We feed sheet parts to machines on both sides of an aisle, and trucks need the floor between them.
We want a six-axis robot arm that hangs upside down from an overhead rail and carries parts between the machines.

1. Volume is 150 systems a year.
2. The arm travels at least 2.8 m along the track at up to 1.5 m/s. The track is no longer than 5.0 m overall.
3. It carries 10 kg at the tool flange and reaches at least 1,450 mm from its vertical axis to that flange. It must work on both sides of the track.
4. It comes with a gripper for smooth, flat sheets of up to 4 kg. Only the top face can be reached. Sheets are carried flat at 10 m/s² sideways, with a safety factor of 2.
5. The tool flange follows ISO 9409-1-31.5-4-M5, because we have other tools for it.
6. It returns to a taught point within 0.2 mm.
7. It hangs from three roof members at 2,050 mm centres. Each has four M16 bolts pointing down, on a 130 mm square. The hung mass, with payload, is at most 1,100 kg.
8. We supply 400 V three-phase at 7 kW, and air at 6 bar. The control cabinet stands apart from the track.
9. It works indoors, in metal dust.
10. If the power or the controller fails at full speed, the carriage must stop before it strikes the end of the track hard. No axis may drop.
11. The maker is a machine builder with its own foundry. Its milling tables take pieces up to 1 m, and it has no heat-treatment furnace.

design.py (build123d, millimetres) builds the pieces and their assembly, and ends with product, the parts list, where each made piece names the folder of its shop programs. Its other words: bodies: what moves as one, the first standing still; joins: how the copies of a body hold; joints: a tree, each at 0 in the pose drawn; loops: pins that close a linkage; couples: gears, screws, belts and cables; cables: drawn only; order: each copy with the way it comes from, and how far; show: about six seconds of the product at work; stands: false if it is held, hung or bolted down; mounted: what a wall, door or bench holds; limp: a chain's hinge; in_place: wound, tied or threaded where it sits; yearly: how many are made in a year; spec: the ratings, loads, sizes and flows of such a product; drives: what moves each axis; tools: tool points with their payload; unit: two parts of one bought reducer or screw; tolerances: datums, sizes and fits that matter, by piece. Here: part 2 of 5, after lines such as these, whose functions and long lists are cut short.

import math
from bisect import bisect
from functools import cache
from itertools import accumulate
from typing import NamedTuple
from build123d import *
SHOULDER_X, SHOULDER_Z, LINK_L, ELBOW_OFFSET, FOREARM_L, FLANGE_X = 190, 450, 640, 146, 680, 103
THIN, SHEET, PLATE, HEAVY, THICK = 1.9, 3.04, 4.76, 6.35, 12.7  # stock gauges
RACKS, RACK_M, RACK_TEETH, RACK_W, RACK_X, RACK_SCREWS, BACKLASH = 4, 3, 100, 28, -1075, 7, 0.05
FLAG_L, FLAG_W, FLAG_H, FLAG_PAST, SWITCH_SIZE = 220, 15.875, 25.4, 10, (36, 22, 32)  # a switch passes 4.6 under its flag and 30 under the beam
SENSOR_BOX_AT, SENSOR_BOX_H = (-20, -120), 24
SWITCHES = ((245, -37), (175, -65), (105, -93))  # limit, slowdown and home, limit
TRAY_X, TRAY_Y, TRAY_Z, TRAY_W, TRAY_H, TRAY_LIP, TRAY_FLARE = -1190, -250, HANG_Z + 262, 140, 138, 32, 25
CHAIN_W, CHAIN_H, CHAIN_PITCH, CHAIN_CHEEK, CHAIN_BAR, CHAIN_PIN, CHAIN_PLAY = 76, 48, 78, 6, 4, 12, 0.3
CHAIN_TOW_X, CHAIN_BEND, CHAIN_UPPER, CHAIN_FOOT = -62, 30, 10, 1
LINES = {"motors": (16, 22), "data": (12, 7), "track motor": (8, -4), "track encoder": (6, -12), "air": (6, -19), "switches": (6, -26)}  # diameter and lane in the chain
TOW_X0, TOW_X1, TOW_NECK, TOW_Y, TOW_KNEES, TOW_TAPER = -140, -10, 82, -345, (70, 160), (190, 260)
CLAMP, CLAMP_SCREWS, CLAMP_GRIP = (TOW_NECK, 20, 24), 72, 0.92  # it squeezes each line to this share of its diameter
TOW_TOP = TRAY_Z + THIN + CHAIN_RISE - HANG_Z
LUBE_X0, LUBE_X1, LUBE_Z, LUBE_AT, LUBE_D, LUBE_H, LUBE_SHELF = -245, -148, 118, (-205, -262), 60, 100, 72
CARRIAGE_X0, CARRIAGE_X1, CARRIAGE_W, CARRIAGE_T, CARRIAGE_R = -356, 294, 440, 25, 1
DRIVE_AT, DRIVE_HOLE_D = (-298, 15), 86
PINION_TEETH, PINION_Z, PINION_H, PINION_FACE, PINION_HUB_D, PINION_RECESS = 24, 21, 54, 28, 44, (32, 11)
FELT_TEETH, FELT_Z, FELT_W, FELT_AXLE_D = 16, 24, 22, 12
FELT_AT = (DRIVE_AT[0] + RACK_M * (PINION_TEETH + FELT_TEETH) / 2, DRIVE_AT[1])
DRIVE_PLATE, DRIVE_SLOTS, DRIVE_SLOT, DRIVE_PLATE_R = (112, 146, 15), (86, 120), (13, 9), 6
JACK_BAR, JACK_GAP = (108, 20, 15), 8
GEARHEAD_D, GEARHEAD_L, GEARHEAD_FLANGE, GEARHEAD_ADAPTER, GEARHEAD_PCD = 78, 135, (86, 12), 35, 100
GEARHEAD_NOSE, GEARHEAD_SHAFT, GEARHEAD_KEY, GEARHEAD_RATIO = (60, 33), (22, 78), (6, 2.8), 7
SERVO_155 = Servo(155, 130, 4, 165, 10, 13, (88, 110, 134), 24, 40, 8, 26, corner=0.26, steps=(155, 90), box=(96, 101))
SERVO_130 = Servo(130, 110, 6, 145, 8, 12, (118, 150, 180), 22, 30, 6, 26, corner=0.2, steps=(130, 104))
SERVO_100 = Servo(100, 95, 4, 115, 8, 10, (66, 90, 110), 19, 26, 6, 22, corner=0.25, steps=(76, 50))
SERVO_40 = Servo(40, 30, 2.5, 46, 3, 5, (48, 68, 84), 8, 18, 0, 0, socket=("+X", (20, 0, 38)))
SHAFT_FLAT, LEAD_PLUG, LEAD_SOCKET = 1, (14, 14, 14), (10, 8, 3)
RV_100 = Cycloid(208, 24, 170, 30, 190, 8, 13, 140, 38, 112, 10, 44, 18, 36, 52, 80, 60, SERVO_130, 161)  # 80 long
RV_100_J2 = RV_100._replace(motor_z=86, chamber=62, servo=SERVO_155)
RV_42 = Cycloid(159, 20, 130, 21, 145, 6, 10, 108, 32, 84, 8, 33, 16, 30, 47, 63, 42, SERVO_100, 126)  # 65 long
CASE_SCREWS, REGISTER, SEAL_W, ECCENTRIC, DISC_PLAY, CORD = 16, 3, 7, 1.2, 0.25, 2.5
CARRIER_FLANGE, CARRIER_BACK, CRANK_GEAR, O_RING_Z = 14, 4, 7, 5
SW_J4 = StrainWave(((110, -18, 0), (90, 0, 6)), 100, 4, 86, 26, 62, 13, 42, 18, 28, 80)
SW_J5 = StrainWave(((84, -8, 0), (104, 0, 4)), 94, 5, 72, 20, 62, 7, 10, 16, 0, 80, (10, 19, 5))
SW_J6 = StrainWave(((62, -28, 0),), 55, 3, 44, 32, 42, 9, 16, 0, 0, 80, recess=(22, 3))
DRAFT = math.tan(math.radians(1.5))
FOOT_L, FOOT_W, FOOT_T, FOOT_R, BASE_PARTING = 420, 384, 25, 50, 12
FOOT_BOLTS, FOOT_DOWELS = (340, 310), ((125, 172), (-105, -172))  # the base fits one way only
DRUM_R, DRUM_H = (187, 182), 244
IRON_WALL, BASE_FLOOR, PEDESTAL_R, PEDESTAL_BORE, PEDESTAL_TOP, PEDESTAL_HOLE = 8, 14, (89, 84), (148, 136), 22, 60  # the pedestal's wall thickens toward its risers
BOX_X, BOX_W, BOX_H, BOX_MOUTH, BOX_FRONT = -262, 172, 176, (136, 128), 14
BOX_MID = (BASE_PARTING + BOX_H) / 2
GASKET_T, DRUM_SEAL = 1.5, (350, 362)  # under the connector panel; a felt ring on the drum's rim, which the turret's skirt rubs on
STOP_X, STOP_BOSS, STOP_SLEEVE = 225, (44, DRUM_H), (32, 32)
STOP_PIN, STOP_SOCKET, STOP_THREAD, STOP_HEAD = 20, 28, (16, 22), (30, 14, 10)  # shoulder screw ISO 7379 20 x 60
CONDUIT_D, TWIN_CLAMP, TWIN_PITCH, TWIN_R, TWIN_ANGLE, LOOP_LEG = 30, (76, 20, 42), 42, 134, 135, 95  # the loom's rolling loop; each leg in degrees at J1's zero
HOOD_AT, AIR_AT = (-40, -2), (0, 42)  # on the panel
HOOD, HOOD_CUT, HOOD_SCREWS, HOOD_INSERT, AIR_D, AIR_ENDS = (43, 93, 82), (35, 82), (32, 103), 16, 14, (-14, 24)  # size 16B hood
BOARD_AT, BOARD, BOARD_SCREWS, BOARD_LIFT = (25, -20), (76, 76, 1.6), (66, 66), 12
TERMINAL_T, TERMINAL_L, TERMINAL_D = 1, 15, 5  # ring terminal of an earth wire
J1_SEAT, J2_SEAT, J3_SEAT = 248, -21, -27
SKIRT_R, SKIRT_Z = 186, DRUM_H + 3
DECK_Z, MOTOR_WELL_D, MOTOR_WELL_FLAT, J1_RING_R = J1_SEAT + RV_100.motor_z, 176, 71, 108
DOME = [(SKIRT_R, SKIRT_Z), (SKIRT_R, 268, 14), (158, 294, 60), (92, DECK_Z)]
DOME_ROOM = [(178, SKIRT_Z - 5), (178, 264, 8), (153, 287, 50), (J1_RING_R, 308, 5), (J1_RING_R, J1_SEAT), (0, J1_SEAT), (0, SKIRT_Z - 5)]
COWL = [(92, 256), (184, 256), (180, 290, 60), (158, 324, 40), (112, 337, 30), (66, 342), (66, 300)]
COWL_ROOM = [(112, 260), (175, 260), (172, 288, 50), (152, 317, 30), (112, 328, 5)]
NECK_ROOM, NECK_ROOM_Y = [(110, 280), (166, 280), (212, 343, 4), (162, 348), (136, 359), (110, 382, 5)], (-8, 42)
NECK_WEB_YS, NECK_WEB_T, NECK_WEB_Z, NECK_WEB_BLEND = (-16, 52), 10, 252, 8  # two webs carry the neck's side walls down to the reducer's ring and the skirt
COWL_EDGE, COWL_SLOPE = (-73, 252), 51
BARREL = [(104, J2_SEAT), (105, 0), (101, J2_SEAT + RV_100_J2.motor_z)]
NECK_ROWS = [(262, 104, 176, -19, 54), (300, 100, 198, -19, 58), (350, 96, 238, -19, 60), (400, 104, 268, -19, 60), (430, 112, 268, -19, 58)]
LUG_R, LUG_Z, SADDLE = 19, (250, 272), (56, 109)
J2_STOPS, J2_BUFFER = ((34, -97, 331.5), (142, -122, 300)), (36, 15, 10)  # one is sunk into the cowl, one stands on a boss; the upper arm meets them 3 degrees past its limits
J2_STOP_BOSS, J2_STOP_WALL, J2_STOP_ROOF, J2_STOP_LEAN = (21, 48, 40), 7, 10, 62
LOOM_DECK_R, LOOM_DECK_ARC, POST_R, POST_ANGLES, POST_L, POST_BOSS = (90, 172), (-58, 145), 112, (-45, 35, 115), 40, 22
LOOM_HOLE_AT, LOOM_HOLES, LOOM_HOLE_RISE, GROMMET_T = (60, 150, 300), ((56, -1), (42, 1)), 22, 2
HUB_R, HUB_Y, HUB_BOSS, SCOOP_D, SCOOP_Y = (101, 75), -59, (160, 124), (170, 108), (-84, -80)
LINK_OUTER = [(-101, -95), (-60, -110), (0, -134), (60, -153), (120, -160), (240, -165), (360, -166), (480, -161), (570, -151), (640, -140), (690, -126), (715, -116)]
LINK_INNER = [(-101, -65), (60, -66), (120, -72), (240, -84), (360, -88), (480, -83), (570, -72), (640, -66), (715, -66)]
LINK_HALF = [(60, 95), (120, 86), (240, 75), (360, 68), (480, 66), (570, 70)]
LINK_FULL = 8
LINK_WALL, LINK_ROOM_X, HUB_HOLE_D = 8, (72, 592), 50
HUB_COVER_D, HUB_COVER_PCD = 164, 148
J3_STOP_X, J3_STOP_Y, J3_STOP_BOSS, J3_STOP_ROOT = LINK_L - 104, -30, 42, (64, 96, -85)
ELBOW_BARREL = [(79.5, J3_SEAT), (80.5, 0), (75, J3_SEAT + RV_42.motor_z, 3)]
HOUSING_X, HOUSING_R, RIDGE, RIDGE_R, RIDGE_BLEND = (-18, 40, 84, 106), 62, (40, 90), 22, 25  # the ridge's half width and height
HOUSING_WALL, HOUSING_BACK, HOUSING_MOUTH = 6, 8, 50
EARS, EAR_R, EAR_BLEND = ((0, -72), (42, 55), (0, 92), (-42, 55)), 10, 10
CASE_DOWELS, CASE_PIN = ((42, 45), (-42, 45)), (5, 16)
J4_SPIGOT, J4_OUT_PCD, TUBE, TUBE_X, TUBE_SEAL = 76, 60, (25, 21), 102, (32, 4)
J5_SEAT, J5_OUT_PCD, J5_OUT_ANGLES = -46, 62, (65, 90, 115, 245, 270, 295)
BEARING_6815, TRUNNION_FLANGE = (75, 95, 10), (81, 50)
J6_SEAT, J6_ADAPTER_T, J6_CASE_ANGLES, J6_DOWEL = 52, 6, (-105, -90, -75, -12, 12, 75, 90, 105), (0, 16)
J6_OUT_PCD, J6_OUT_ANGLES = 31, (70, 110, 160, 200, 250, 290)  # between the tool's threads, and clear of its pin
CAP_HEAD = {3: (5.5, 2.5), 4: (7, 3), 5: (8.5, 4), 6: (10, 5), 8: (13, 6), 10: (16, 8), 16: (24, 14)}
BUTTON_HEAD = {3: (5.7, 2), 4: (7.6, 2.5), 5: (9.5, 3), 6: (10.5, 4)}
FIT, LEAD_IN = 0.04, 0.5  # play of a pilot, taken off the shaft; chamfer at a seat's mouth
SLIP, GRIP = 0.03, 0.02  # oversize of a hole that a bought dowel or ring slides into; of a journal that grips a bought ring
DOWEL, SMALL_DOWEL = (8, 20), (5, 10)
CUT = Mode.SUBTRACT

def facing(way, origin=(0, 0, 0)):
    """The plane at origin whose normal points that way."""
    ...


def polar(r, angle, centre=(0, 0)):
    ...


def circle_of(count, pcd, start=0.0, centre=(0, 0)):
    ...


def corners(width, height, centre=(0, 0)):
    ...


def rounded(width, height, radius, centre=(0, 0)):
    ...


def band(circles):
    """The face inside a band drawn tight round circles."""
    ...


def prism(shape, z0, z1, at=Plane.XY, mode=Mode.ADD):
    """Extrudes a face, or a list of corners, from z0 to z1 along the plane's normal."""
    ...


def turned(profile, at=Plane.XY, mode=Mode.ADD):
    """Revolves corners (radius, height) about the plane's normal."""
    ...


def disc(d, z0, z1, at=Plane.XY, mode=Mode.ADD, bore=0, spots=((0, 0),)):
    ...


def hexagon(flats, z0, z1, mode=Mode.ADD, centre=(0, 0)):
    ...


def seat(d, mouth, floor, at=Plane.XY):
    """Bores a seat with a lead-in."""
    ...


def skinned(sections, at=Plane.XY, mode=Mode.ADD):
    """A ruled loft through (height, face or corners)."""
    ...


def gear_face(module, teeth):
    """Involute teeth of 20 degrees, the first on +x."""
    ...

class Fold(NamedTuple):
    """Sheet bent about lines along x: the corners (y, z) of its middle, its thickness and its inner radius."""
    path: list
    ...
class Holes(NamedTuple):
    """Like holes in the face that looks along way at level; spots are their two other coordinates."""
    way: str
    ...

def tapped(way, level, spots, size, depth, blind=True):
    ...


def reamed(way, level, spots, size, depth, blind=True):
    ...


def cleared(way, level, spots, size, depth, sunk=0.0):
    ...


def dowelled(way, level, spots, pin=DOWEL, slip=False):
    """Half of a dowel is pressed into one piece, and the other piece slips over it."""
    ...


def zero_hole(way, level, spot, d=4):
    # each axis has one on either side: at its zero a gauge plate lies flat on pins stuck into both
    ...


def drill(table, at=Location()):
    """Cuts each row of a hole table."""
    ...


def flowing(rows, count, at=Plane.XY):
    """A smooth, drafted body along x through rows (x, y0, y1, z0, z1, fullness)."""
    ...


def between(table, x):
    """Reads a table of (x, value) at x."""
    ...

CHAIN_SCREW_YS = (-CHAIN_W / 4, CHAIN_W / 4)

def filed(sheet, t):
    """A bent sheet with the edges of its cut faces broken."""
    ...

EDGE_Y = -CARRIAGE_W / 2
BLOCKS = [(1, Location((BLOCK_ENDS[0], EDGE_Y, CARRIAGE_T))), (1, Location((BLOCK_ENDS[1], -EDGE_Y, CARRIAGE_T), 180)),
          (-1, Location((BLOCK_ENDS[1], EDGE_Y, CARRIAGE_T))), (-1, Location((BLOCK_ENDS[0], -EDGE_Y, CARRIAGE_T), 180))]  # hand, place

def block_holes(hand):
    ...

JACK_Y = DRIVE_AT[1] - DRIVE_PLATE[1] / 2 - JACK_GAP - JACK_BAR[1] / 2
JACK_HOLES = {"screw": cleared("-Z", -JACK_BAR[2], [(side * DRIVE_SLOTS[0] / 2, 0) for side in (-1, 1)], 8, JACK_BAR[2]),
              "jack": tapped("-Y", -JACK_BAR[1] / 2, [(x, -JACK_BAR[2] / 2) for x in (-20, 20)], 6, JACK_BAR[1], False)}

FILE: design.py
TOW_FOLD = Fold([(EDGE_Y - HEAVY / 2, 1), (EDGE_Y - HEAVY / 2, TOW_KNEES[0]), (TOW_Y, TOW_KNEES[1]), (TOW_Y, TOW_TOP - HEAVY / 2), (TRAY_Y + CHAIN_W / 2 + 4, TOW_TOP - HEAVY / 2)], HEAVY, 6.5)
CLAMP_AT = (TOW_X1 - TOW_NECK / 2, 330)
TOW_HOLES = {"carriage": cleared("-Y", EDGE_Y - HEAVY, [((TOW_X0 + TOW_X1) / 2 + x, CARRIAGE_T / 2) for x in (-45, 0, 45)], 6, HEAVY),
             "chain": tapped("+Z", TOW_TOP, [(CHAIN_TOW_X, TRAY_Y + y) for y in CHAIN_SCREW_YS], 6, HEAVY, False),
             "clamp": tapped("-Y", TOW_Y - HEAVY / 2, [(CLAMP_AT[0] + side * CLAMP_SCREWS / 2, CLAMP_AT[1]) for side in (-1, 1)], 4, HEAVY, False)}
LUBE_FOLD = Fold([(EDGE_Y - SHEET / 2, 1), (EDGE_Y - SHEET / 2, LUBE_Z - SHEET / 2), (EDGE_Y - LUBE_SHELF, LUBE_Z - SHEET / 2)], SHEET, 3.5)
LUBE_HOLES = {"carriage": cleared("-Y", EDGE_Y - SHEET, [((LUBE_X0 + LUBE_X1) / 2 + x, CARRIAGE_T / 2) for x in (-30, 30)], 6, SHEET),
              "lubricator": Holes("+Z", LUBE_Z, [LUBE_AT], 13.5, SHEET),
              "hose": Holes("-Y", EDGE_Y - SHEET, [(LUBE_X1 - 22, 44)], 24, SHEET)}
SWITCH_HOLES = {"screw": cleared("+Z", 6, [(side * (SWITCH_SIZE[0] / 2 + 7), 0) for side in (-1, 1)], 4, 6)}
SWITCH_SPOTS = [*SWITCHES, SENSOR_BOX_AT]
BLOCK_SPOTS = {row: [tuple((at * Pos(q)).position)[:2] for hand, at in BLOCKS for q in block_holes(hand)[row].points()] for row in ("foot", "dowel")}
CARRIAGE_HOLES = {
    "block": cleared("-Z", 0, BLOCK_SPOTS["foot"], 8, CARRIAGE_T, 9),
    "block dowel": dowelled("+Z", CARRIAGE_T, BLOCK_SPOTS["dowel"]),
    "arm": tapped("-Z", 0, corners(*FOOT_BOLTS[::-1]), 16, CARRIAGE_T, False),
    "dowel": reamed("-Z", 0, [q[::-1] for q in FOOT_DOWELS], 12, 14),
    "drive": tapped("-Z", 0, corners(*DRIVE_SLOTS, DRIVE_AT) + [(DRIVE_AT[0] + x, JACK_Y) for x, _ in JACK_HOLES["screw"].spots], 8, CARRIAGE_T, False),
    "felt axle": tapped("+Z", CARRIAGE_T, [FELT_AT], 8, 14),
    "switch": tapped("+Z", CARRIAGE_T, [(x + dx, y) for x, y in SWITCH_SPOTS for dx, _ in SWITCH_HOLES["screw"].spots], 4, 8),
    "bracket": tapped("-Y", EDGE_Y, TOW_HOLES["carriage"].spots + LUBE_HOLES["carriage"].spots, 6, 15)}


def make_carriage_plate():
    with BuildPart() as p:
        prism(rounded(CARRIAGE_X1 - CARRIAGE_X0, CARRIAGE_W, CARRIAGE_R, ((CARRIAGE_X0 + CARRIAGE_X1) / 2, 0)), 0, CARRIAGE_T)
        disc(DRIVE_HOLE_D, 0, CARRIAGE_T, mode=CUT, spots=[DRIVE_AT])
        drill(CARRIAGE_HOLES)
    return p.part


DRIVE_PLATE_HOLES = {"gearhead": cleared("+Z", 0, circle_of(4, GEARHEAD_PCD, 45), 6, DRIVE_PLATE[2], 6.5)}


def make_drive_plate():
    with BuildPart() as p:
        with BuildSketch():
            RectangleRounded(*DRIVE_PLATE[:2], DRIVE_PLATE_R)
            with Locations(*corners(*DRIVE_SLOTS)):
                SlotOverall(*DRIVE_SLOT, rotation=90, mode=CUT)
        extrude(amount=-DRIVE_PLATE[2])
        seat(GEARHEAD_NOSE[0], -DRIVE_PLATE[2], 0)
        drill(DRIVE_PLATE_HOLES)
    return p.part


def make_jack_bar():
    with BuildPart() as p:
        prism(rounded(*JACK_BAR[:2], 3), -JACK_BAR[2], 0)
        drill(JACK_HOLES)
    return p.part


def make_track_pinion():
    with BuildPart() as p:
        prism(gear_face(RACK_M, PINION_TEETH), PINION_H - PINION_FACE, PINION_H)
        disc(PINION_HUB_D, 0, PINION_H - PINION_FACE)
        seat(GEARHEAD_SHAFT[0], 0, PINION_H)
        disc(PINION_RECESS[0], PINION_H - PINION_RECESS[1], PINION_H, mode=CUT)
        keyway(GEARHEAD_SHAFT[0], *GEARHEAD_KEY, 0, PINION_H)  # DIN 6885
    return p.part


def tow_sheet():
    with BuildPart() as p:
        prism(TOW_FOLD.section(), TOW_X0, TOW_X1, Plane.YZ)
        prism([(TOW_X0, TOW_TAPER[0]), (TOW_X1 - TOW_NECK, TOW_TAPER[1]), (TOW_X1 - TOW_NECK, TOW_TOP + 1), (TOW_X0, TOW_TOP + 1)], 0, HEAVY - TOW_Y, Plane.XZ, CUT)
        drill(TOW_HOLES)
    return p.part


def make_tow_bracket():
    return filed(tow_sheet(), HEAVY)


def make_lubricator_bracket():
    with BuildPart() as p:
        prism(LUBE_FOLD.section(), LUBE_X0, LUBE_X1, Plane.YZ)
        fillet(p.edges().filter_by(Axis.Z).group_by(Axis.Y)[0], LUBE_D / 2)
        drill(LUBE_HOLES)
    return p.part


CLAMP_HOLES = {"screw": cleared("+Z", CLAMP[2], [(side * CLAMP_SCREWS / 2, 0) for side in (-1, 1)], 4, CLAMP[2])}


def make_cable_clamp():
    """A bridge whose roof steps down onto each line."""
    edges = {d: [lane + side * (d + 1) / 2 for size, lane in LINES.values() if size == d for side in (1, -1)] for d, _ in LINES.values()}
    roof = [(x, CLAMP_GRIP * d, 0.8) for d, xs in edges.items() for x in (max(xs), min(xs))]
    with BuildPart() as p:
        prism([(-CLAMP[0] / 2, 0), (-CLAMP[0] / 2, CLAMP[2], 1), (CLAMP[0] / 2, CLAMP[2], 1), (CLAMP[0] / 2, 0), (roof[0][0], 0), *roof, (roof[-1][0], 0)], -CLAMP[1] / 2, CLAMP[1] / 2, Plane.XZ)
        drill(CLAMP_HOLES)
    return p.part


def make_lubricator():
    with BuildPart() as p:
        turned([(0, -13), (6.5, -13), (6.5, 0), (LUBE_D / 2 - 6, 0), (LUBE_D / 2, 14), (LUBE_D / 2, LUBE_H - 25), (LUBE_D / 2 + 2, LUBE_H - 25), (LUBE_D / 2 + 2, LUBE_H, 6), (0, LUBE_H)])
    return p.part


def make_grease_distributor():
    with BuildPart() as p:
        turned([(6.5, 0), (22, 0), (22, -18, 4), (5, -18), (5, -34), (3, -34), (3, -44), (1.5, -44), (1.5, -13), (6.5, -13)])
    return p.part


def make_felt_pinion():
    with BuildPart() as p:
        prism(gear_face(RACK_M, FELT_TEETH), FELT_Z + 0.1, FELT_Z + FELT_W - 0.1)
        disc(FELT_AXLE_D + 0.06, FELT_Z, FELT_Z + FELT_W, mode=CUT)
    return p.part


def make_felt_pinion_axle():
    with BuildPart() as p:
        disc(8, -11, 0)
        hexagon(17, 0, FELT_Z)
        disc(FELT_AXLE_D, FELT_Z, FELT_Z + FELT_W)
        disc(20, FELT_Z + FELT_W, FELT_Z + FELT_W + 2)
    return p.part


def footed_box(height):
    with BuildPart() as p:
        prism(rounded(SWITCH_SIZE[0] + 26, SWITCH_SIZE[1], 4), 0, SWITCH_HOLES["screw"].level)
        prism(rounded(*SWITCH_SIZE[:2], 3), 0, height)
        drill(SWITCH_HOLES)
    return p.part


# ================================================================ bought drive units
def keyway(shaft, width, high, z0, z1):
    prism(corners(shaft / 2 + high, width, ((shaft / 2 + high) / 2, 0)), z0, z1, mode=CUT)


def key(shaft, width, z0, z1):
    prism(corners(5, width, (shaft / 2, 0)), z0, z1)


def flat(shaft, z0, z1, mode=CUT, play=0.0):
    prism(corners(2, 0.8 * shaft, (shaft / 2 - SHAFT_FLAT + 1 + play, 0)), z0, z1, mode=mode)


def octagon(width, cut):
    a, b = width / 2, width / 2 - cut
    return [(a, -b), (a, b), (b, a), (-b, a), (-a, b), (-a, -b), (-b, -a), (b, -a)]


def servo_holes(s):
    return cleared("+Z", s.flange, circle_of(4, s.pcd, 45), s.screw, s.flange)


def servo_shell(s, width, z0, z1):
    """The eight-sided housing, fluted at its corners for the flange screws."""
    prism([(*p, 0.08 * width * bool(s.steps)) for p in octagon(width, s.corner * width)], z0, z1)
    if s.box:
        prism(rounded(s.box[0], s.box[1], 5, (0, s.box[1] / 2)), z0, z1)
    disc(CAP_HEAD[s.screw][0] + 0.05 * s.frame, z0, z1, mode=CUT, spots=servo_holes(s).spots)


def plug_mouth(s, z):
    return (s.frame / 2 + 4 * s.plug, 0, z) if s.straight else (s.frame / 2 + 0.7 * s.plug, -2 * s.plug, z)


def plug_levels(s):
    """Of the power plug and the encoder plug."""
    return s.ends[0] - s.plug, (s.ends[1] + s.ends[2]) / 2


def servo_plug(s, z, foot):
    mouth, length = plug_mouth(s, z), 2.5 * s.plug
    disc(0.8 * s.plug, foot - 2, mouth[0] - 2 * s.plug * s.straight, Plane.YZ, spots=[(0, z)])
    turned([(0, -length), (s.plug / 2, -length, 4), (s.plug / 2, -10), (s.plug / 3, 0), (0, 0)], facing("+X" if s.straight else "-Y", mouth))


def servo_socket(s, z0, z1):
    if s.socket and z0 < s.socket[1][2] <= z1:
        prism(plug_nose(), -LEAD_SOCKET[2], 0, facing(*s.socket), CUT)


def plug_nose():
    """One round corner keys it."""
    return [(*spot, 0.5 if k else 3) for k, spot in enumerate(corners(*LEAD_SOCKET[:2]))]


def make_servo_plug():
    """It latches into a wrist motor's flush socket once the motor is in place."""
    with BuildPart() as p:
        prism(rounded(*LEAD_PLUG[:2], 3), 0, LEAD_PLUG[2])
        prism(plug_nose(), -LEAD_SOCKET[2], 0)
    return p.part


def servo_stator(s):
    with BuildPart() as p:
        servo_shell(s, s.frame, s.flange, s.ends[0])
        prism(octagon(s.frame, 0.09 * s.frame), 0, s.flange)
        turned([(0, 0), ((s.pilot - FIT) / 2, 0), ((s.pilot - FIT) / 2, LEAD_IN - s.pilot_h), (s.pilot / 2 - LEAD_IN, -s.pilot_h), (0, -s.pilot_h)])
        disc(s.shaft + 3 + FIT, -s.pilot_h, s.ends[0], mode=CUT)
        disc(0.56 * s.frame + 1, s.flange + 4, s.ends[0] - 6, mode=CUT)
        drill({"flange": servo_holes(s)})
        servo_socket(s, 0, s.ends[0])
        if s.plug:
            servo_plug(s, plug_levels(s)[0], s.frame / 2)
    return p.part


def shaft_end_hole(s):
    return tapped("-Z", -s.shaft_l, [(0, 0)], 6, 18)


def servo_rotor(s):
    """Shaft, magnet drum, brake disc and encoder disc."""
    with BuildPart() as p:
        disc(s.shaft - FIT / 2, -s.shaft_l, 0)
        disc(s.shaft + 3, -s.pilot_h - 1, s.ends[1] + 4)
        disc(0.56 * s.frame, s.flange + 4.1, s.ends[0] - 6.1)
        disc(0.6 * s.frame, s.ends[0] + 2, s.ends[0] + 5)
        disc(0.56 * s.widths()[1], s.ends[1] + 4, s.ends[1] + 5.5)
        if s.key:
            key(s.shaft, s.key, 2 - s.shaft_l, -s.pilot_h - 3)
            drill({"end": shaft_end_hole(s)})
        else:
            flat(s.shaft, -s.shaft_l, -s.pilot_h - 1)
    return p.part


def servo_brake(s):
    with BuildPart() as p:
        servo_shell(s, s.widths()[0], s.ends[0] + 1, s.ends[1])
        disc(0.85 * s.widths()[0], s.ends[0], s.ends[0] + 1)
        disc(0.6 * s.frame + 2, s.ends[0], s.ends[0] + 5.3, mode=CUT)
        disc(s.shaft + 5, s.ends[0], s.ends[1], mode=CUT)
    return p.part


def servo_encoder(s):
    width = s.widths()[1]
    with BuildPart() as p:
        prism(rounded(width, width, 0.31 * width), s.ends[1], s.ends[2])
        fillet(p.edges().group_by(Axis.Z)[-1], 0.05 * width)
        disc(0.75 * width, s.ends[1], s.ends[2] - 4, mode=CUT)
        servo_socket(s, *s.ends[1:])
        if s.plug:
            servo_plug(s, plug_levels(s)[1], width / 2)
    return p.part


def case_holes(u):
    return cleared("-Z", -u.flange, circle_of(CASE_SCREWS, u.pcd, 180 / CASE_SCREWS), u.screw, u.flange)


def carrier_spots(u, centre=(0, 0)):
    """Three groups of four, between the crank shafts."""
    return [polar(u.out_pcd / 2, 120 * k + a, centre) for k in range(3) for a in (24, 48, 72, 96)]


def disc_room(u):
    """The two cycloid discs lie between the main bearings: from, middle, to."""
    low, high = CARRIER_FLANGE + u.bearing - u.out, u.pilot_h - u.bearing
    return low, (low + high) / 2, high


def carrier_end(u):
    return u.pilot_h + CARRIER_BACK


def carrier_dowel(u, x=0):
    return [(x + u.out_pcd / 2 + 3, 0)]


def carrier_holes(u):
    return tapped("-Z", -u.out, carrier_spots(u), u.out_screw, CARRIER_FLANGE + u.bearing, False)


def cycloid_case(u):
    r, race, low, mid = (u.pilot - FIT) / 2, u.carrier / 2 + 7, 6 - u.out, O_RING_Z
    z0, _, z1 = disc_room(u)
    with BuildPart() as p:
        turned([(race, low), (r, low), (r, -u.flange), (u.d / 2, -u.flange), (u.d / 2, 0), (r, 0), (r, mid - 1.7), (r - 2, mid - 1.7), (r - 2, mid + 1.7), (r, mid + 1.7),
                (r, u.pilot_h - 1), (r - 1, u.pilot_h), (race, u.pilot_h), (race, z1), (race - 4, z1), (race - 4, z0), (race, z0)])
        drill({"case": case_holes(u)})
    return p.part


def cycloid_bearing(u):
    with BuildPart() as p:
        disc(u.carrier + 14, 0, u.bearing, bore=u.carrier - 8)
    return p.part


def cycloid_carrier(u):
    r, journal, post = (u.carrier - FIT) / 2, (u.carrier - 8 - FIT) / 2, 0.5 * u.crank_r
    (z0, _, z1), lip, end = disc_room(u), CARRIER_FLANGE - u.out - 0.05, carrier_end(u)
    with BuildPart() as p:
        turned([(0, -u.out), (r - LEAD_IN, -u.out), (r, LEAD_IN - u.out), (r, lip), (journal, lip), (journal, z0), (0, z0)])
        turned([(12, z1), (journal, z1), (journal, u.pilot_h + 0.05), (r, u.pilot_h + 0.05), (r, end), (12, end)])
        disc(post, z0, z1, spots=circle_of(3, 1.7 * u.crank_r, 60))
        disc(0.35 * u.crank_r, z0 - u.bearing, end, mode=CUT, spots=circle_of(3, 2 * u.crank_r))
        drill({"output": carrier_holes(u), "dowel": dowelled("-Z", -u.out, carrier_dowel(u), slip=True)})
    return p.part


def cycloid_disc(u):
    t = disc_room(u)[1] - disc_room(u)[0] - 2 * DISC_PLAY
    with BuildPart() as p:
        disc(u.carrier + 3, 0, t, bore=0.6 * u.crank_r)
        disc(0.5 * u.crank_r, 0, t, mode=CUT, spots=circle_of(3, 2 * u.crank_r))
        disc(0.5 * u.crank_r + 4, 0, t, mode=CUT, spots=circle_of(3, 1.7 * u.crank_r, 60))
    return p.part


def cycloid_crank(u):
    (z0, mid, z1), gear = disc_room(u), carrier_end(u) + 1
    with BuildPart() as p:
        disc(0.35 * u.crank_r, z0 - u.bearing, gear)
        disc(0.5 * u.crank_r, z0, mid, spots=[(ECCENTRIC, 0)])
        disc(0.5 * u.crank_r, mid, z1, spots=[(-ECCENTRIC, 0)])
        disc(2 * u.crank_r - u.pinion - 0.2, gear, gear + CRANK_GEAR)
        disc(u.crank_r, gear + CRANK_GEAR - 2, gear + CRANK_GEAR, mode=CUT, bore=0.4 * u.crank_r)
    return p.part


def cycloid_input_gear(u):
    s = u.servo
    end, top = u.motor_z - s.shaft_l, u.motor_z - s.pilot_h - 2
    with BuildPart() as p:
        turned([(3.3, carrier_end(u)), (u.pinion / 2, carrier_end(u)), (u.pinion / 2, end - 4), (u.hub / 2 - 1, end - 4), (u.hub / 2, end - 2), (u.hub / 2, top), (s.shaft / 2, top), (s.shaft / 2, end), (3.3, end)])
        keyway(s.shaft, s.key, 2.8, end, top)
    return p.part


def lip_seal(bore, d, width):
    with BuildPart() as p:
        turned([(bore / 2, 0), (bore / 2 + 1, 0), (bore / 2 + 1.5, width - 1.5), (d / 2 - 1, width - 1.5), (d / 2 - 1, 0), (d / 2, 0), (d / 2, width), (bore / 2 + 0.5, width), (bore / 2, 1)])
    return p.part


def o_ring(u):
    with BuildPart() as p:
        Torus((u.pilot - 4 + CORD) / 2, CORD / 2)
    return p.part


SW_J4_HOLES = {"case": cleared("-Z", SW_J4.shell[0][1], circle_of(12, SW_J4.pcd, 15), SW_J4.screw, -SW_J4.shell[0][1]),
               "output": tapped("-Z", -SW_J4.out, circle_of(8, J4_OUT_PCD), 6, SW_J4.floor, False),
               "input": tapped("+Z", SW_J4.shaft_end, circle_of(4, (SW_J4.shaft + SW_J4.bore) / 2, 45), 3, 8)}
SW_J5_HOLES = {"case": cleared("+Z", SW_J5.shell[1][2], circle_of(8, SW_J5.pcd), SW_J5.screw, SW_J5.shell[1][2]),
               "output": tapped("-Z", -SW_J5.out, [polar(J5_OUT_PCD / 2, a) for a in J5_OUT_ANGLES], 5, SW_J5.floor + 2, False)}
SW_J6_HOLES = {"case": cleared("-Z", SW_J6.shell[0][1], [polar(SW_J6.pcd / 2, a) for a in J6_CASE_ANGLES], SW_J6.screw, -SW_J6.shell[0][1], 5),
               "output": tapped("-Z", -SW_J6.out, [polar(J6_OUT_PCD / 2, a) for a in J6_OUT_ANGLES], 3, SW_J6.floor, False),
               "dowel": dowelled("-Z", -SW_J6.out, [J6_DOWEL], SMALL_DOWEL, True)}


def strain_levels(u):
    """The case's two ends, the end of its chamber, and the middle of its crossed roller bearing."""
    low, high = u.shell[0][1], u.shell[-1][2]
    return low, high, min(0, high - 5), low + 4


def shaft_foot(u):
    return u.floor - u.out - (u.bearing[2] if u.bearing else 0)


def strain_case(u, holes):
    low, high, roof, race = strain_levels(u)
    with BuildPart() as p:
        for d, z0, z1 in u.shell:
            disc(d - FIT, z0, z1)
        disc(u.hub, low, roof, mode=CUT)
        disc(u.hub + 4, race - 2, race + 2, mode=CUT)
        disc(u.shaft + FIT, low, high, mode=CUT)
        if u.bearing:
            disc(u.bearing[1], roof, high, mode=CUT)
        drill({"case": holes["case"]})
    return p.part


def strain_flexspline(u, holes):
    low, high, roof, race = strain_levels(u)
    with BuildPart() as p:
        disc(u.hub - FIT, -u.out, roof - 0.5, bore=u.bore)
        disc(u.hub + 4 - FIT, race - 1.95, race + 1.95, bore=u.cup)
        disc(u.cup, u.floor - u.out, roof, mode=CUT)
        if u.bearing:
            disc(u.bearing[1], shaft_foot(u), roof, mode=CUT)
        if u.recess:
            seat(u.recess[0], -u.out, u.recess[1] - u.out)
        drill({name: holes[name] for name in ("output", "dowel") if name in holes})
    return p.part


def strain_generator(u, holes):
    low, high, roof, race = strain_levels(u)
    with BuildPart() as p:
        disc(u.cup - 0.1, roof - 8, roof - 0.1)
        disc(u.shaft - FIT / 2, shaft_foot(u) + 0.1, u.shaft_end)
        if u.bore:  # hollow, with the gear screwed to its end
            disc(u.bore, -u.out, u.shaft_end, mode=CUT)
            drill({"input": holes["input"]})
        elif u.shaft_end:  # a stub for the pulley
            flat(u.shaft, high + 1, u.shaft_end)
        else:  # a hub for the motor's flatted shaft
            disc(SERVO_40.shaft, -u.out, 0, mode=CUT)
            flat(SERVO_40.shaft, shaft_foot(u) + 0.1, 0, Mode.ADD, FIT / 2)
    return p.part


GEARHEAD_HOLES = {"flange": tapped("-Z", 0, circle_of(4, GEARHEAD_PCD, 45), 6, GEARHEAD_FLANGE[1], False),
                  "motor": tapped("+Z", GEARHEAD_L, servo_holes(SERVO_100).spots, 8, 18)}
GEARHEAD_END = tapped("-Z", -GEARHEAD_SHAFT[1], [(0, 0)], 8, 20)
RING_D, SUN_D, PLANET_Z = 63, 10.5, (62, 86)
PLANET_SPOTS = circle_of(3, (RING_D + SUN_D) / 2)


def make_gearhead_case():
    with BuildPart() as p:
        disc(GEARHEAD_NOSE[0] - FIT, -GEARHEAD_NOSE[1], 0)
        prism(rounded(GEARHEAD_FLANGE[0], GEARHEAD_FLANGE[0], 6), 0, GEARHEAD_FLANGE[1])
        disc(GEARHEAD_D, 0, GEARHEAD_L)
        prism(octagon(SERVO_100.frame, 3), GEARHEAD_L - GEARHEAD_ADAPTER, GEARHEAD_L)
        disc(30 + FIT, -GEARHEAD_NOSE[1], GEARHEAD_L, mode=CUT)
        disc(RING_D, PLANET_Z[0] - 14, PLANET_Z[1] + 4, mode=CUT)
        disc(40, -20, -10, mode=CUT)
        disc(40, GEARHEAD_L - 40, GEARHEAD_L - 30, mode=CUT)
        disc(SERVO_100.pilot, GEARHEAD_L - 5, GEARHEAD_L, mode=CUT)
        drill(GEARHEAD_HOLES)
    return p.part

def make_gearhead_carrier():
    shoulder = -PINION_Z - DRIVE_PLATE[2]
    with BuildPart() as p:
        disc(GEARHEAD_SHAFT[0] - FIT / 2, -GEARHEAD_SHAFT[1], 0)
        key(GEARHEAD_SHAFT[0], GEARHEAD_KEY[0], 3 - GEARHEAD_SHAFT[1], shoulder - 3)
        disc(30, shoulder, PLANET_Z[0] - 2)
        disc(39, -19.9, -10.1)
        disc(RING_D - 4, PLANET_Z[0] - 12, PLANET_Z[0])
        disc((RING_D - SUN_D) / 2 - 0.2, *PLANET_Z, spots=PLANET_SPOTS)
        drill({"end": GEARHEAD_END})
    return p.part


def make_gearhead_sun():
    end = GEARHEAD_L - SERVO_100.shaft_l
    with BuildPart() as p:
        disc(SUN_D, PLANET_Z[0] + 1, end)
        disc(30, GEARHEAD_L - 42, GEARHEAD_L - 6)
        disc(39, GEARHEAD_L - 39.9, GEARHEAD_L - 30.1)
        disc(SERVO_100.shaft, end, GEARHEAD_L, mode=CUT)
        keyway(SERVO_100.shaft, SERVO_100.key, 2.8, end, GEARHEAD_L)
    return p.part


# ================================================================ standard parts
@cache
def screw(standard, size, length):
    r, tip = size / 2, min(0.12 * size, 0.6)
    shank = [(0, -length), (r - tip, -length), (r, tip - length), (r, 0)]
    with BuildPart() as p:
        if standard == "ISO4762":
            d, flats = CAP_HEAD[size]
            turned([*shank, (d / 2, 0), (d / 2, 0.9 * size), (d / 2 - 0.09 * size, size), (0, size)])
            hexagon(flats, 0.45 * size, size, CUT)
        elif standard == "ISO7380":
            d, flats = BUTTON_HEAD[size]
            turned([*shank, (d / 2, 0), (d / 2, 0.08 * size), (0.42 * d, 0.3 * size), (0.24 * d, 0.55 * size), (0, 0.55 * size)])
            hexagon(flats, 0.2 * size, size, CUT)
        else:
            turned([*shank, (0, 0)])
            hexagon(size / 2, -size / 2, 0, CUT)
    return p.part


@cache
def nut(size, flats, height):
    with BuildPart() as p:
        hexagon(flats, 0, height)
        disc(size, 0, height, mode=CUT)
    return p.part


@cache
def ring(bore, d, height):
    with BuildPart() as p:
        disc(d, 0, height, bore=bore)
    return p.part


@cache
def dowel(d, length):
    with BuildPart() as p:
        disc(d, 0, length)
        chamfer(p.edges().filter_by(GeomType.CIRCLE), d / 10)
    return p.part


def diamond_pin(d, length):
    """Its head is relieved along x, toward the round dowel or the pilot that it works with."""
    with BuildPart() as p:
        add(dowel(d, length))
        disc(d + GRIP, 2, length / 2)
        for side in (-1, 1):
            prism([(side * x, y) for x, y in ((d / 3, 0), (d / 8, -d / 2), (d, -d / 2), (d, d / 2), (d / 8, d / 2))], length / 2, length, mode=CUT)
    return p.part


def make_stop_screw():
    (size, length), (head, high, flats), top = STOP_THREAD, STOP_HEAD, STOP_SLEEVE[1]
    with BuildPart() as p:
        turned([(0, -STOP_SOCKET - length), (size / 2 - 1, -STOP_SOCKET - length), (size / 2, 1 - STOP_SOCKET - length), (size / 2, -STOP_SOCKET), ((STOP_PIN - FIT) / 2, -STOP_SOCKET),
                ((STOP_PIN - FIT) / 2, top), (head / 2, top), (head / 2, top + high - 1), (head / 2 - 1, top + high), (0, top + high)])
        hexagon(flats, top + high / 2, top + high, CUT)
    return p.part


def make_j2_stop_buffer():
    d, high, stud = J2_BUFFER
    with BuildPart() as p:
        turned([(0, -stud), (4, -stud), (4, 0), (d / 2, 0), (d / 2, high, 3), (0, high)])
    return p.part


TWIN_HOLES = {"screw": cleared("+Z", TWIN_CLAMP[2], [(0, 0)], 6, TWIN_CLAMP[2])}


def make_conduit_clamp():
    with BuildPart() as p:
        prism(rounded(*TWIN_CLAMP[:2], 3), 0, TWIN_CLAMP[2])
        disc(CONDUIT_D - 0.5, -TWIN_CLAMP[1], TWIN_CLAMP[1], Plane.XZ, CUT, spots=circle_of(2, TWIN_PITCH, 0, (0, TWIN_CLAMP[2] / 2)))
        drill(TWIN_HOLES)
    return p.part


def standoff(size, flats, length, stud, deep):
    with BuildPart() as p:
        hexagon(flats, 0, length)
        disc(size, -stud, 0)
        disc(size, length - deep, length, mode=CUT)
    return p.part


def make_earth_terminal():
    with BuildPart() as p:
        prism(band([(0, 0, 4), (TERMINAL_L - 5, 0, 1.5)]), 0, TERMINAL_T)
        disc(4.3, 0, TERMINAL_T, mode=CUT)
        disc(TERMINAL_D - 0.4, 7, TERMINAL_L, Plane.YZ, spots=[(0, TERMINAL_D / 2)])
    return p.part


def bearing_ring(outer):
    bore, d, width = BEARING_6815
    with BuildPart() as p:
        disc(d if outer else bore + 7, 0, width, bore=d - 7 if outer else bore)
        with Locations((0, 0, width / 2)):
            Torus((bore + d) / 4, 2.8 + 0.02 * outer, mode=CUT if outer else Mode.ADD)
    return p.part


# ================================================================ the base
PEDESTAL_Z = J1_SEAT - RV_100.out + REGISTER
PANEL_SPOTS = [(side * (BOX_MOUTH[0] / 2 + 8), z) for side in (-1, 1) for z in (-66, 0, 66)]
BASE_HOLES = {"foot": cleared("+Z", FOOT_T, corners(*FOOT_BOLTS), 16, FOOT_T, 2),
              "dowel": reamed("-Z", 0, list(FOOT_DOWELS), 12 + SLIP, 14),
              "carrier": cleared("-Z", PEDESTAL_Z - PEDESTAL_TOP, carrier_spots(RV_100), 10, PEDESTAL_TOP, 2),
              "carrier dowel": dowelled("+Z", PEDESTAL_Z - REGISTER, carrier_dowel(RV_100)),
              "stop": tapped("+Z", STOP_BOSS[1] - STOP_SOCKET, [(-STOP_X, 0)], STOP_THREAD[0], STOP_THREAD[1] + 4),
              "clamp": tapped("-Z", 0, [polar(TWIN_R, TWIN_ANGLE)], 6, BASE_FLOOR, False),
              "zero": zero_hole("+X", FOOT_L / 2, (0, BASE_PARTING), 8),
              "panel": tapped("-X", BOX_X, [(y, z + BOX_MID) for y, z in PANEL_SPOTS], 4, 9)}


def box_plan(z, front=BOX_X, inset=0.0):
    """The connector box's outline at a height; it narrows with the draft."""
    half = BOX_W / 2 + (BOX_H - z) * DRAFT - inset
    return [(front, -half), (-120, -half), (-120, half), (front, half)]


@cache
def base_skin():
    foot = lambda z: (z, rounded(FOOT_L - 2 * DRAFT * abs(z - BASE_PARTING), FOOT_W - 2 * DRAFT * abs(z - BASE_PARTING), FOOT_R))
    with BuildPart() as p:
        skinned([foot(0), foot(BASE_PARTING), foot(FOOT_T)])
        turned([(0, FOOT_T - 1), (DRUM_R[0] + 4, FOOT_T - 1), (DRUM_R[0] + 4, FOOT_T), (DRUM_R[0], FOOT_T, 3.5), (DRUM_R[1], DRUM_H), (0, DRUM_H)])
        skinned([(BASE_PARTING, box_plan(BASE_PARTING)), (BOX_H - 4, box_plan(BOX_H - 4)), (BOX_H, box_plan(BOX_H, inset=4))])
        turned([(0, BOX_H - 1), (STOP_BOSS[0] / 2 + 5, BOX_H - 1), (STOP_BOSS[0] / 2, STOP_BOSS[1]), (0, STOP_BOSS[1])], Plane((-STOP_X, 0, 0)))
    return p.part


@cache
def base_rooms():
    """The ring in which the loom rolls, with the connector box; and the hollow of the pedestal."""
    top, roof = DRUM_H + 5, PEDESTAL_Z - PEDESTAL_TOP
    with BuildPart() as outer:
        turned([(PEDESTAL_R[0], BASE_FLOOR, 6), (DRUM_R[0] - IRON_WALL, BASE_FLOOR, 6), (DRUM_R[1] - IRON_WALL, top), (0, top), (0, PEDESTAL_Z), (PEDESTAL_R[1], PEDESTAL_Z)])
        prism(rounded(BOX_W - 2 * IRON_WALL, BOX_H - BASE_PARTING - 2 * IRON_WALL - 4, 10, (0, BOX_MID)), BOX_X + BOX_FRONT, -140, Plane.YZ)
        prism(rounded(*BOX_MOUTH, 8, (0, BOX_MID)), BOX_X - 10, BOX_X + BOX_FRONT, Plane.YZ)
    with BuildPart() as inner:
        turned([(0, -5), (PEDESTAL_BORE[0] / 2, -5), (PEDESTAL_BORE[1] / 2, roof, 3), (PEDESTAL_HOLE / 2, roof), (PEDESTAL_HOLE / 2 - 1, top), (0, top)])
    return outer.part, inner.part


def make_base():
    with BuildPart() as p:
        add(base_skin())
        for room in base_rooms():
            add(room, mode=CUT)
        seat(RV_100.carrier, PEDESTAL_Z, PEDESTAL_Z - REGISTER)
        seat(STOP_PIN, STOP_BOSS[1], STOP_BOSS[1] - STOP_SOCKET, Plane((-STOP_X, 0, 0)))
        drill(BASE_HOLES)
    return p.part


PANEL_HOLES = {"base": cleared("-X", -PLATE, PANEL_SPOTS, 4, PLATE),
               "hood": tapped("-X", -PLATE, corners(*HOOD_SCREWS, HOOD_AT), 4, PLATE, False),
               "board": tapped("+X", 0, corners(*BOARD_SCREWS, BOARD_AT), 3, PLATE, False),
               "earth": tapped("+X", 0, [(50, 32)], 4, PLATE, False),
               "air": Holes("-X", -PLATE, [AIR_AT], AIR_D + 0.4, PLATE)}


def make_connector_panel():
    with BuildPart() as p:
        prism(rounded(BOX_W - 4, BOX_H - BASE_PARTING - 4, 8), -PLATE, 0, Plane.YZ)
        prism(rounded(*HOOD_CUT, 2, HOOD_AT), -PLATE, 0, Plane.YZ, CUT)
        drill(PANEL_HOLES)
    return p.part


def make_panel_gasket():
    with BuildPart() as p:
        prism(rounded(BOX_W - 4, BOX_H - BASE_PARTING - 4, 8), 0, GASKET_T, Plane.YZ)
        prism(rounded(*BOX_MOUTH, 8), 0, GASKET_T, Plane.YZ, CUT)
        drill({"screw": cleared("+X", GASKET_T, PANEL_SPOTS, 4, GASKET_T)})
    return p.part


HOOD_HOLES = {"screw": cleared("+Z", 5, corners(*HOOD_SCREWS), 4, 5)}
HOOD_GLANDS = [(0, y, HOOD[2] + 20) for y in (-16, 16)]


def make_motor_connector():
    with BuildPart() as p:
        prism(rounded(HOOD[0] + 2, HOOD_SCREWS[1] + 11, 4), 0, 5)
        prism(rounded(HOOD_CUT[0] - 1, HOOD_CUT[1] - 2, 2), -HOOD_INSERT, 0)
        prism(rounded(*HOOD[:2], 5), 0, HOOD[2])
        fillet(p.edges().group_by(Axis.Z)[-1], 4)
        prism(rounded(HOOD[0] + 6, HOOD[1] - 30, 2), 20, 32)  # locking lever
        for x, y, top in HOOD_GLANDS:
            turned([(0, HOOD[2]), (14, HOOD[2]), (14, top - 6), (10, top), (0, top)], Plane((x, y, 0)))
        drill(HOOD_HOLES)
    return p.part


def make_air_bulkhead():
    r, (inner, outer) = AIR_D / 2, AIR_ENDS
    with BuildPart() as p:
        turned([(2, inner), (r, inner), (r, 0), (r + 3, 0), (r + 3, 4), (r, 4), (r, 10), (r + 1.5, 10), (r + 1.5, outer / 2), (r - 2, outer), (2, outer)])
    return p.part


BOARD_HOLES = {"screw": Holes("+Z", BOARD[2], corners(*BOARD_SCREWS), 3.2, BOARD[2]),
               "cell holder": Holes("+Z", BOARD[2], corners(46.5, 12)[::2], 2.6, BOARD[2])}  # AA


def make_battery_board():
    with BuildPart() as p:
        prism(corners(*BOARD[:2]), 0, BOARD[2])
        drill(BOARD_HOLES)
    return p.part


# ================================================================ the turret
J1_PLANE, J2_PLANE, J3_PLANE = facing("+Z", (0, 0, J1_SEAT)), facing("+Y", (SHOULDER_X, J2_SEAT, SHOULDER_Z)), facing("+Y", (0, J3_SEAT, 0))
SHOULDER, UPRIGHT = (SHOULDER_X, SHOULDER_Z), Plane((0, 0, 0), (0, 0, 1), (0, 1, 0))
SHOULDER_PLANE = facing("+Y", (SHOULDER_X, 0, SHOULDER_Z))
J2_DECK = J2_SEAT + RV_100_J2.motor_z
TURRET_HOLES = {"J1 case": tapped("-Z", J1_SEAT, case_holes(RV_100).spots, 8, 14),
                "J1 motor": tapped("+Z", DECK_Z, servo_holes(SERVO_130).spots, 8, 11),
                "J2 case": tapped("-Y", J2_SEAT, circle_of(CASE_SCREWS, RV_100.pcd, 180 / CASE_SCREWS, SHOULDER), 8, 14),
                "J2 motor": tapped("+Y", J2_DECK, circle_of(4, SERVO_155.pcd, 45, SHOULDER), 10, 14),
                "earth": tapped("+Z", DECK_Z, [(-77, 0)], 4, 9),
                "post": tapped("-Z", J1_SEAT, [polar(POST_R, a) for a in POST_ANGLES], 6, 12),
                "saddle": tapped("+Z", SHOULDER_Z + SADDLE[1], [(SHOULDER_X + x, 42) for x in (-14, 14)], 8, 10)}
TURRET_PORTS = {"J1": tapped("+Z", DECK_Z, circle_of(2, RV_100.pilot - 22, 90), 8, 26, False),
                "J2 fill": tapped("+Z", SHOULDER_Z + SADDLE[1], [(SHOULDER_X, 24)], 8, 30, False),
                "J2 drain": tapped("+X", SHOULDER_X + BARREL[1][0], [(24, SHOULDER_Z)], 8, 26, False)}  # for grease
TURRET_ZEROS = {"J1 zero": reamed("-Z", LUG_Z[0], [(STOP_X, 0)], 8, LUG_Z[1] - LUG_Z[0], False), "J2 zero": zero_hole("+X", SHOULDER_X + BARREL[1][0], (-10, SHOULDER_Z))}
J2_STOP_SEATS = [Pos(J2_STOPS[0]), Pos(J2_STOPS[1]) * Rot(Y=J2_STOP_LEAN) * Rot(X=2)]
J2_STOP_HOLES = [tapped("+Z", 0, [(0, 0)], 8, J2_BUFFER[2] + 2), tapped("+Z", 0, [(0, 0)], 8, J2_STOP_ROOF, False)]
LOOM_DECK_HOLES = {"post": cleared("-Z", -PLATE, TURRET_HOLES["post"].spots, 6, PLATE), "clamp": tapped("-Z", -PLATE, BASE_HOLES["clamp"].spots, 6, PLATE, False)}


def seal_floor(u):
    return u.motor_z - u.servo.pilot_h - 2 - SEAL_W


def gear_chamber(u, at, mode=CUT):
    """The cored room for a cycloidal reducer's crank gears, and the way through for its input gear."""
    r = u.pilot / 2 - 3
    return turned([(0, -10), (r, -10), (r - 1, u.chamber, 6), (u.seal / 2 - 4, u.chamber), (u.seal / 2 - 5, u.motor_z + 10), (0, u.motor_z + 10)], at, mode)


def drive_seats(u, at):
    """Seats of the reducer, the motor and the input seal."""
    seat(u.pilot, 0, u.pilot_h + 1, at)
    seat(u.servo.pilot, u.motor_z, u.motor_z - u.servo.pilot_h - 1, at)
    seat(u.seal, u.motor_z - u.servo.pilot_h - 1, seal_floor(u), at)


def cowl(profile, inset):
    """The raised front of the dome, over the loom."""
    x, z = polar(1, COWL_SLOPE - 90)
    with BuildPart() as p:
        turned(profile, Plane.XY.rotated((0, 0, 180)))
        for side in (-1, 1):
            split(bisect_by=Plane((COWL_EDGE[0], 0, COWL_EDGE[1]), z_dir=(x, side * DRAFT, z)).offset(inset), keep=Keep.TOP)
    return p.part


def saddle(stock=0):
    """The pad on the shoulder; as cast, with stock, its top has draft."""
    foot, top = SHOULDER_Z + SADDLE[1] - 20, lambda y: SHOULDER_Z + SADDLE[1] + stock - DRAFT * abs(y) * bool(stock)
    return skinned([(-y, corners(SADDLE[0] - 2 * DRAFT * abs(y), top(y) - foot, (SHOULDER_X, (top(y) + foot) / 2))) for y in (J2_SEAT + 3, 0, BARREL[-1][1] - 6)], Plane.XZ)


def motor_well(inset=0.0):
    """The machined deck of the J1 motor; it ends short of the shoulder above it."""
    with BuildSketch() as s:
        Circle(MOTOR_WELL_D / 2 - inset)
        split(bisect_by=Plane.YZ.offset(MOTOR_WELL_FLAT - inset), keep=Keep.BOTTOM)
        fillet(s.vertices().group_by(Axis.X)[-1], 12)
    return s.sketch.face()


def stop_boss(wall=0, roof=0):
    """The boss under the second J2 buffer, or the hollow in it."""
    r, tail, deep = J2_STOP_BOSS
    prism(band([(0, 0, r - wall), (0, tail - r, r + 1.5 - wall)]), -deep, -roof, Plane(J2_STOP_SEATS[1]))


@cache
def turret_skin():
    lug = lambda y, x: (y, rounded(x - 170, LUG_Z[1] - LUG_Z[0] - 2 * DRAFT * abs(y), 5, ((x + 170) / 2, sum(LUG_Z) / 2)))
    with BuildPart() as tongue:
        skinned([lug(y, STOP_X + 2 * LUG_R) for y in (-3 * LUG_R, 0, 3 * LUG_R)], Plane.XZ)
        prism([(170, -2.6 * LUG_R), (STOP_X - 22, -LUG_R, 25), (STOP_X + LUG_R, -LUG_R, LUG_R - 1), (STOP_X + LUG_R, LUG_R, LUG_R - 1), (STOP_X - 22, LUG_R, 25), (170, 2.6 * LUG_R)], LUG_Z[0] - 1, LUG_Z[1] + 1, mode=Mode.INTERSECT)
    with BuildPart() as p:
        turned([(0, SKIRT_Z), *DOME, (0, DECK_Z)], Plane.XY.rotated((0, 0, 180)))
        add(cowl(COWL, 0))
        add(tongue.part)
        turned([(0, J2_SEAT), *BARREL, (0, BARREL[-1][1])], SHOULDER_PLANE)
        saddle()
        add(flowing([(*row, 4) for row in NECK_ROWS], 10, UPRIGHT))
        stop_boss()
    return p.part


def loom_hole(side):
    (x, y, z), (out, up) = LOOM_HOLE_AT, polar(1, LOOM_HOLE_RISE)
    return Plane((x, side * y, z), (1, 0, 0), (0, side * out, up))


def neck_webs(z):
    """A level section of the webs under the neck, blended into the reducer's ring; they thicken toward the roof."""
    with BuildSketch() as s:
        Circle(J1_RING_R - 1)
        with Locations(*[(SKIRT_R / 2, y) for y in NECK_WEB_YS]):
            Rectangle(SKIRT_R, NECK_WEB_T + 2 * DRAFT * (z - NECK_WEB_Z))
        fillet(s.vertices().filter_by_position(Axis.X, 0, J1_RING_R), NECK_WEB_BLEND)
    return z, s.sketch.face()


@cache
def turret_room():
    """The room under the dome, up the neck, and out through the two cable holes."""
    with BuildPart() as p:
        turned(DOME_ROOM, Plane.XY.rotated((0, 0, 180)))
        add(cowl(COWL_ROOM, IRON_WALL))
        skinned([neck_webs(z) for z in (NECK_WEB_Z, DECK_Z)], mode=CUT)
        prism(NECK_ROOM, -NECK_ROOM_Y[1], -NECK_ROOM_Y[0], Plane.XZ)
        stop_boss(J2_STOP_WALL, J2_STOP_ROOF)
        disc(POST_BOSS, J1_SEAT, DECK_Z + 1, mode=CUT, spots=TURRET_HOLES["post"].spots)
        disc(J2_BUFFER[0] + 2 * IRON_WALL, -IRON_WALL, 0, Plane(J2_STOPS[0]), CUT)
        for d, side in LOOM_HOLES:
            disc(d, -28, 50, loom_hole(side))
    return p.part


def grommet(skin, d, at, start):
    """Edge strip that lines a cable hole, flush with the skin."""
    with BuildPart() as p:
        disc(d, start, start + 50, at, bore=d - 2 * GROMMET_T)
        add(skin, mode=Mode.INTERSECT)
    return p.part


def make_turret():
    with BuildPart() as p:
        add(turret_skin())
        add(turret_room(), mode=CUT)
        prism(motor_well(), DECK_Z, DECK_Z + 20, mode=CUT)
        disc(J2_BUFFER[0] + 4, 0, J2_BUFFER[1], Plane(J2_STOPS[0]), CUT)
        for u, at in ((RV_100, J1_PLANE), (RV_100_J2, J2_PLANE)):
            gear_chamber(u, at)
            drive_seats(u, at)
        drill(TURRET_HOLES | TURRET_PORTS | TURRET_ZEROS)
        for row, at in zip(J2_STOP_HOLES, J2_STOP_SEATS):
            drill({"buffer": row}, at)
    return p.part


def make_loom_deck():
    """The moving leg of the loom's loop lies on it, clear of the reducer's screws and the cast dome."""
    (inner, outer), (start, end) = LOOM_DECK_R, LOOM_DECK_ARC
    with BuildPart() as p:
        with BuildSketch() as s:
            with BuildLine():
                for r in LOOM_DECK_R:
                    CenterArc((0, 0), r, start, end - start)
                for a in LOOM_DECK_ARC:
                    Line(polar(inner, a), polar(outer, a))
            make_face()
            fillet(s.vertices(), 5)
        extrude(amount=PLATE, dir=(0, 0, -1))
        drill(LOOM_DECK_HOLES)
    return p.part


# ================================================================ the upper arm
HUB_XS = (0, LINK_L)
LINK_HOLES = {"J2": cleared("-Y", SCOOP_Y[0], carrier_spots(RV_100), 10, HUB_Y - SCOOP_Y[0])._replace(sunk=(21, 12.5)),
              "J3": cleared("-Y", SCOOP_Y[1], carrier_spots(RV_42, (LINK_L, 0)), 8, HUB_Y - SCOOP_Y[1]),
              "cover": tapped("-Y", SCOOP_Y[0], circle_of(4, HUB_COVER_PCD, 45), 4, 8),
              "dowel": dowelled("+Y", HUB_Y, carrier_dowel(RV_100) + carrier_dowel(RV_42, LINK_L)),
              "stop": tapped("+Y", J3_STOP_Y - STOP_SOCKET, [(J3_STOP_X, 0)], STOP_THREAD[0], 30, False),
              "J2 zero": zero_hole("-Z", -HUB_R[0], (0, -92)), "J3 zero": zero_hole("+Z", HUB_R[1], (LINK_L, -92)),
              "earth": tapped("-Y", SCOOP_Y[1], [polar(RV_42.out_pcd / 2, 120, (LINK_L, 0))], 4, 9),
              **{f"{axis} centre": Holes("-Y", y, [(x, 0)], HUB_HOLE_D, HUB_Y - y) for axis, x, y in zip(("J2", "J3"), HUB_XS, SCOOP_Y)}}
HUB_COVER_HOLES = {"screw": cleared("+Z", THIN, circle_of(4, HUB_COVER_PCD, 45), 4, THIN)}


def link_row(x, half, wall=0):
    return x, between(LINK_OUTER, x) + wall, between(LINK_INNER, x) - wall, wall - half, half - wall, LINK_FULL


def oval(length, width):
    """A section of the J3 stop's boss, which spreads away from the reducer."""
    with BuildSketch() as s:
        with Locations((J3_STOP_X + (J3_STOP_BOSS - length) / 2, 0)):
            Ellipse(length / 2, width / 2)
    return s.sketch.face()


@cache
def link_skin():
    shoulder = [polar(HUB_R[0], a) for a in (174, 165, 150, 135, 120, 105, 90)]
    elbow = [polar(HUB_R[1], a, (LINK_L, 0)) for a in (90, 72, 54, 36, 20, 7)]
    with BuildPart() as p:
        add(flowing([link_row(*row) for row in shoulder + LINK_HALF + elbow], 56))
        for x, d in zip(HUB_XS, HUB_BOSS):
            disc(d, -HUB_Y - REGISTER, 78, Plane.XZ, spots=[(x, 0)])
        skinned([(-J3_STOP_Y, oval(J3_STOP_BOSS, J3_STOP_BOSS + 2)), (-J3_STOP_ROOT[2], oval(*J3_STOP_ROOT[:2]))], Plane.XZ)
    return p.part


@cache
def link_room():
    rows = [link_row(*row, LINK_WALL) for row in LINK_HALF[1:]]
    mouths = [(x, between(LINK_OUTER, x) + LINK_WALL + 2, y - 2, -0.36 * d, 0.36 * d, 3) for x, y, d in zip((LINK_ROOM_X[0] - 24, LINK_ROOM_X[1] + 20), SCOOP_Y, SCOOP_D)]
    return flowing([mouths[0], *rows, mouths[1]], 24)


def make_upper_arm():
    with BuildPart() as p:
        add(link_skin())
        for x, d, y, u in zip(HUB_XS, SCOOP_D, SCOOP_Y, (RV_100, RV_42)):
            disc(d, -y, 200, Plane.XZ, CUT, spots=[(x, 0)])
            seat(u.carrier, HUB_Y + REGISTER, HUB_Y, facing("+Y", (x, 0, 0)))
        add(link_room(), mode=CUT)
        seat(STOP_PIN, J3_STOP_Y, J3_STOP_Y - STOP_SOCKET, facing("+Y", (J3_STOP_X, 0, 0)))
        drill(LINK_HOLES)
    return p.part


def make_hub_cover():
    with BuildPart() as p:
        disc(HUB_COVER_D, 0, THIN)
        drill(HUB_COVER_HOLES)
    return p.part


# ================================================================ the elbow housing and J4
J4_AXIS = facing("+X", (0, 0, ELBOW_OFFSET))
J3_DECK = J3_SEAT + RV_42.motor_z
REAR_PCD = HOUSING_MOUTH + 14
ELBOW_HOLES = {"J3 case": tapped("-Y", J3_SEAT, case_holes(RV_42).spots, 6, 13),
               "J3 motor": tapped("+Y", J3_DECK, servo_holes(SERVO_100).spots, 8, 12),
               "gear case": tapped("+X", HOUSING_X[3], [(y, z + ELBOW_OFFSET) for y, z in EARS], 6, 14),
               "dowel": dowelled("+X", HOUSING_X[3], [(y, z + ELBOW_OFFSET) for y, z in CASE_DOWELS], CASE_PIN),
               "zero": zero_hole("-X", -ELBOW_BARREL[1][0], (-16, 0)),
               "rear cover": tapped("-X", HOUSING_X[0], circle_of(4, REAR_PCD, 45, (0, ELBOW_OFFSET)), 4, HOUSING_BACK + 2, False)}
ELBOW_PORTS = {"fill": tapped("-Z", -ELBOW_BARREL[1][0], [(0, 4)], 8, 21, False), "drain": tapped("-X", -ELBOW_BARREL[1][0], [(4, 0)], 8, 21, False)}  # for grease


def ridged(r, half, top, wall=0):
    """The housing's section: round, blended into the ridge in which the J4 motor lies; the ridge's top is crowned for draft."""
    r, half, top, corner, blend = r - wall, half - wall, top - wall, RIDGE_R - wall, RIDGE_BLEND + wall
    angle, lean = math.degrees(math.acos((half + blend) / (r + blend))), 6
    foot, centre = (half, polar(r + blend, angle)[1]), (half - corner, top - corner)
    eave = polar(corner, 90 - lean, centre)
    with BuildSketch() as s:
        with BuildLine():
            RadiusArc(polar(r, angle), foot, blend)
            Line(foot, (half, centre[1]))
            CenterArc(centre, corner, 0, 90 - lean)
            mirror(about=Plane.YZ)
            RadiusArc((-eave[0], eave[1]), eave, eave[0] / math.sin(math.radians(lean)))
            ThreePointArc(polar(r, 180 - angle), (0, -r), polar(r, angle))
        make_face()
    return s.sketch.face()


def eared():
    """The outline of the joint between housing and gear case, with an ear for each bolt."""
    plain = ridged(HOUSING_R, *RIDGE)
    with BuildSketch() as s:
        add(plain)
        with Locations(*EARS[1:]):
            Circle(EAR_R)
        add(band([(*EARS[0], EAR_R), (0, 2 * EAR_R - HOUSING_R + 2, 2 * EAR_R)]))
        offset(amount=EAR_BLEND)
        offset(amount=-EAR_BLEND)
    return s.sketch.face()


def drafted(lug, y):
    """A lug's outline at y from the parting."""
    less = 1.5 * DRAFT * abs(y)
    return [(x - math.copysign(less, x), z + way * less, *r) for (x, z, *r), way in zip(lug, (1, 1, -1, -1))]
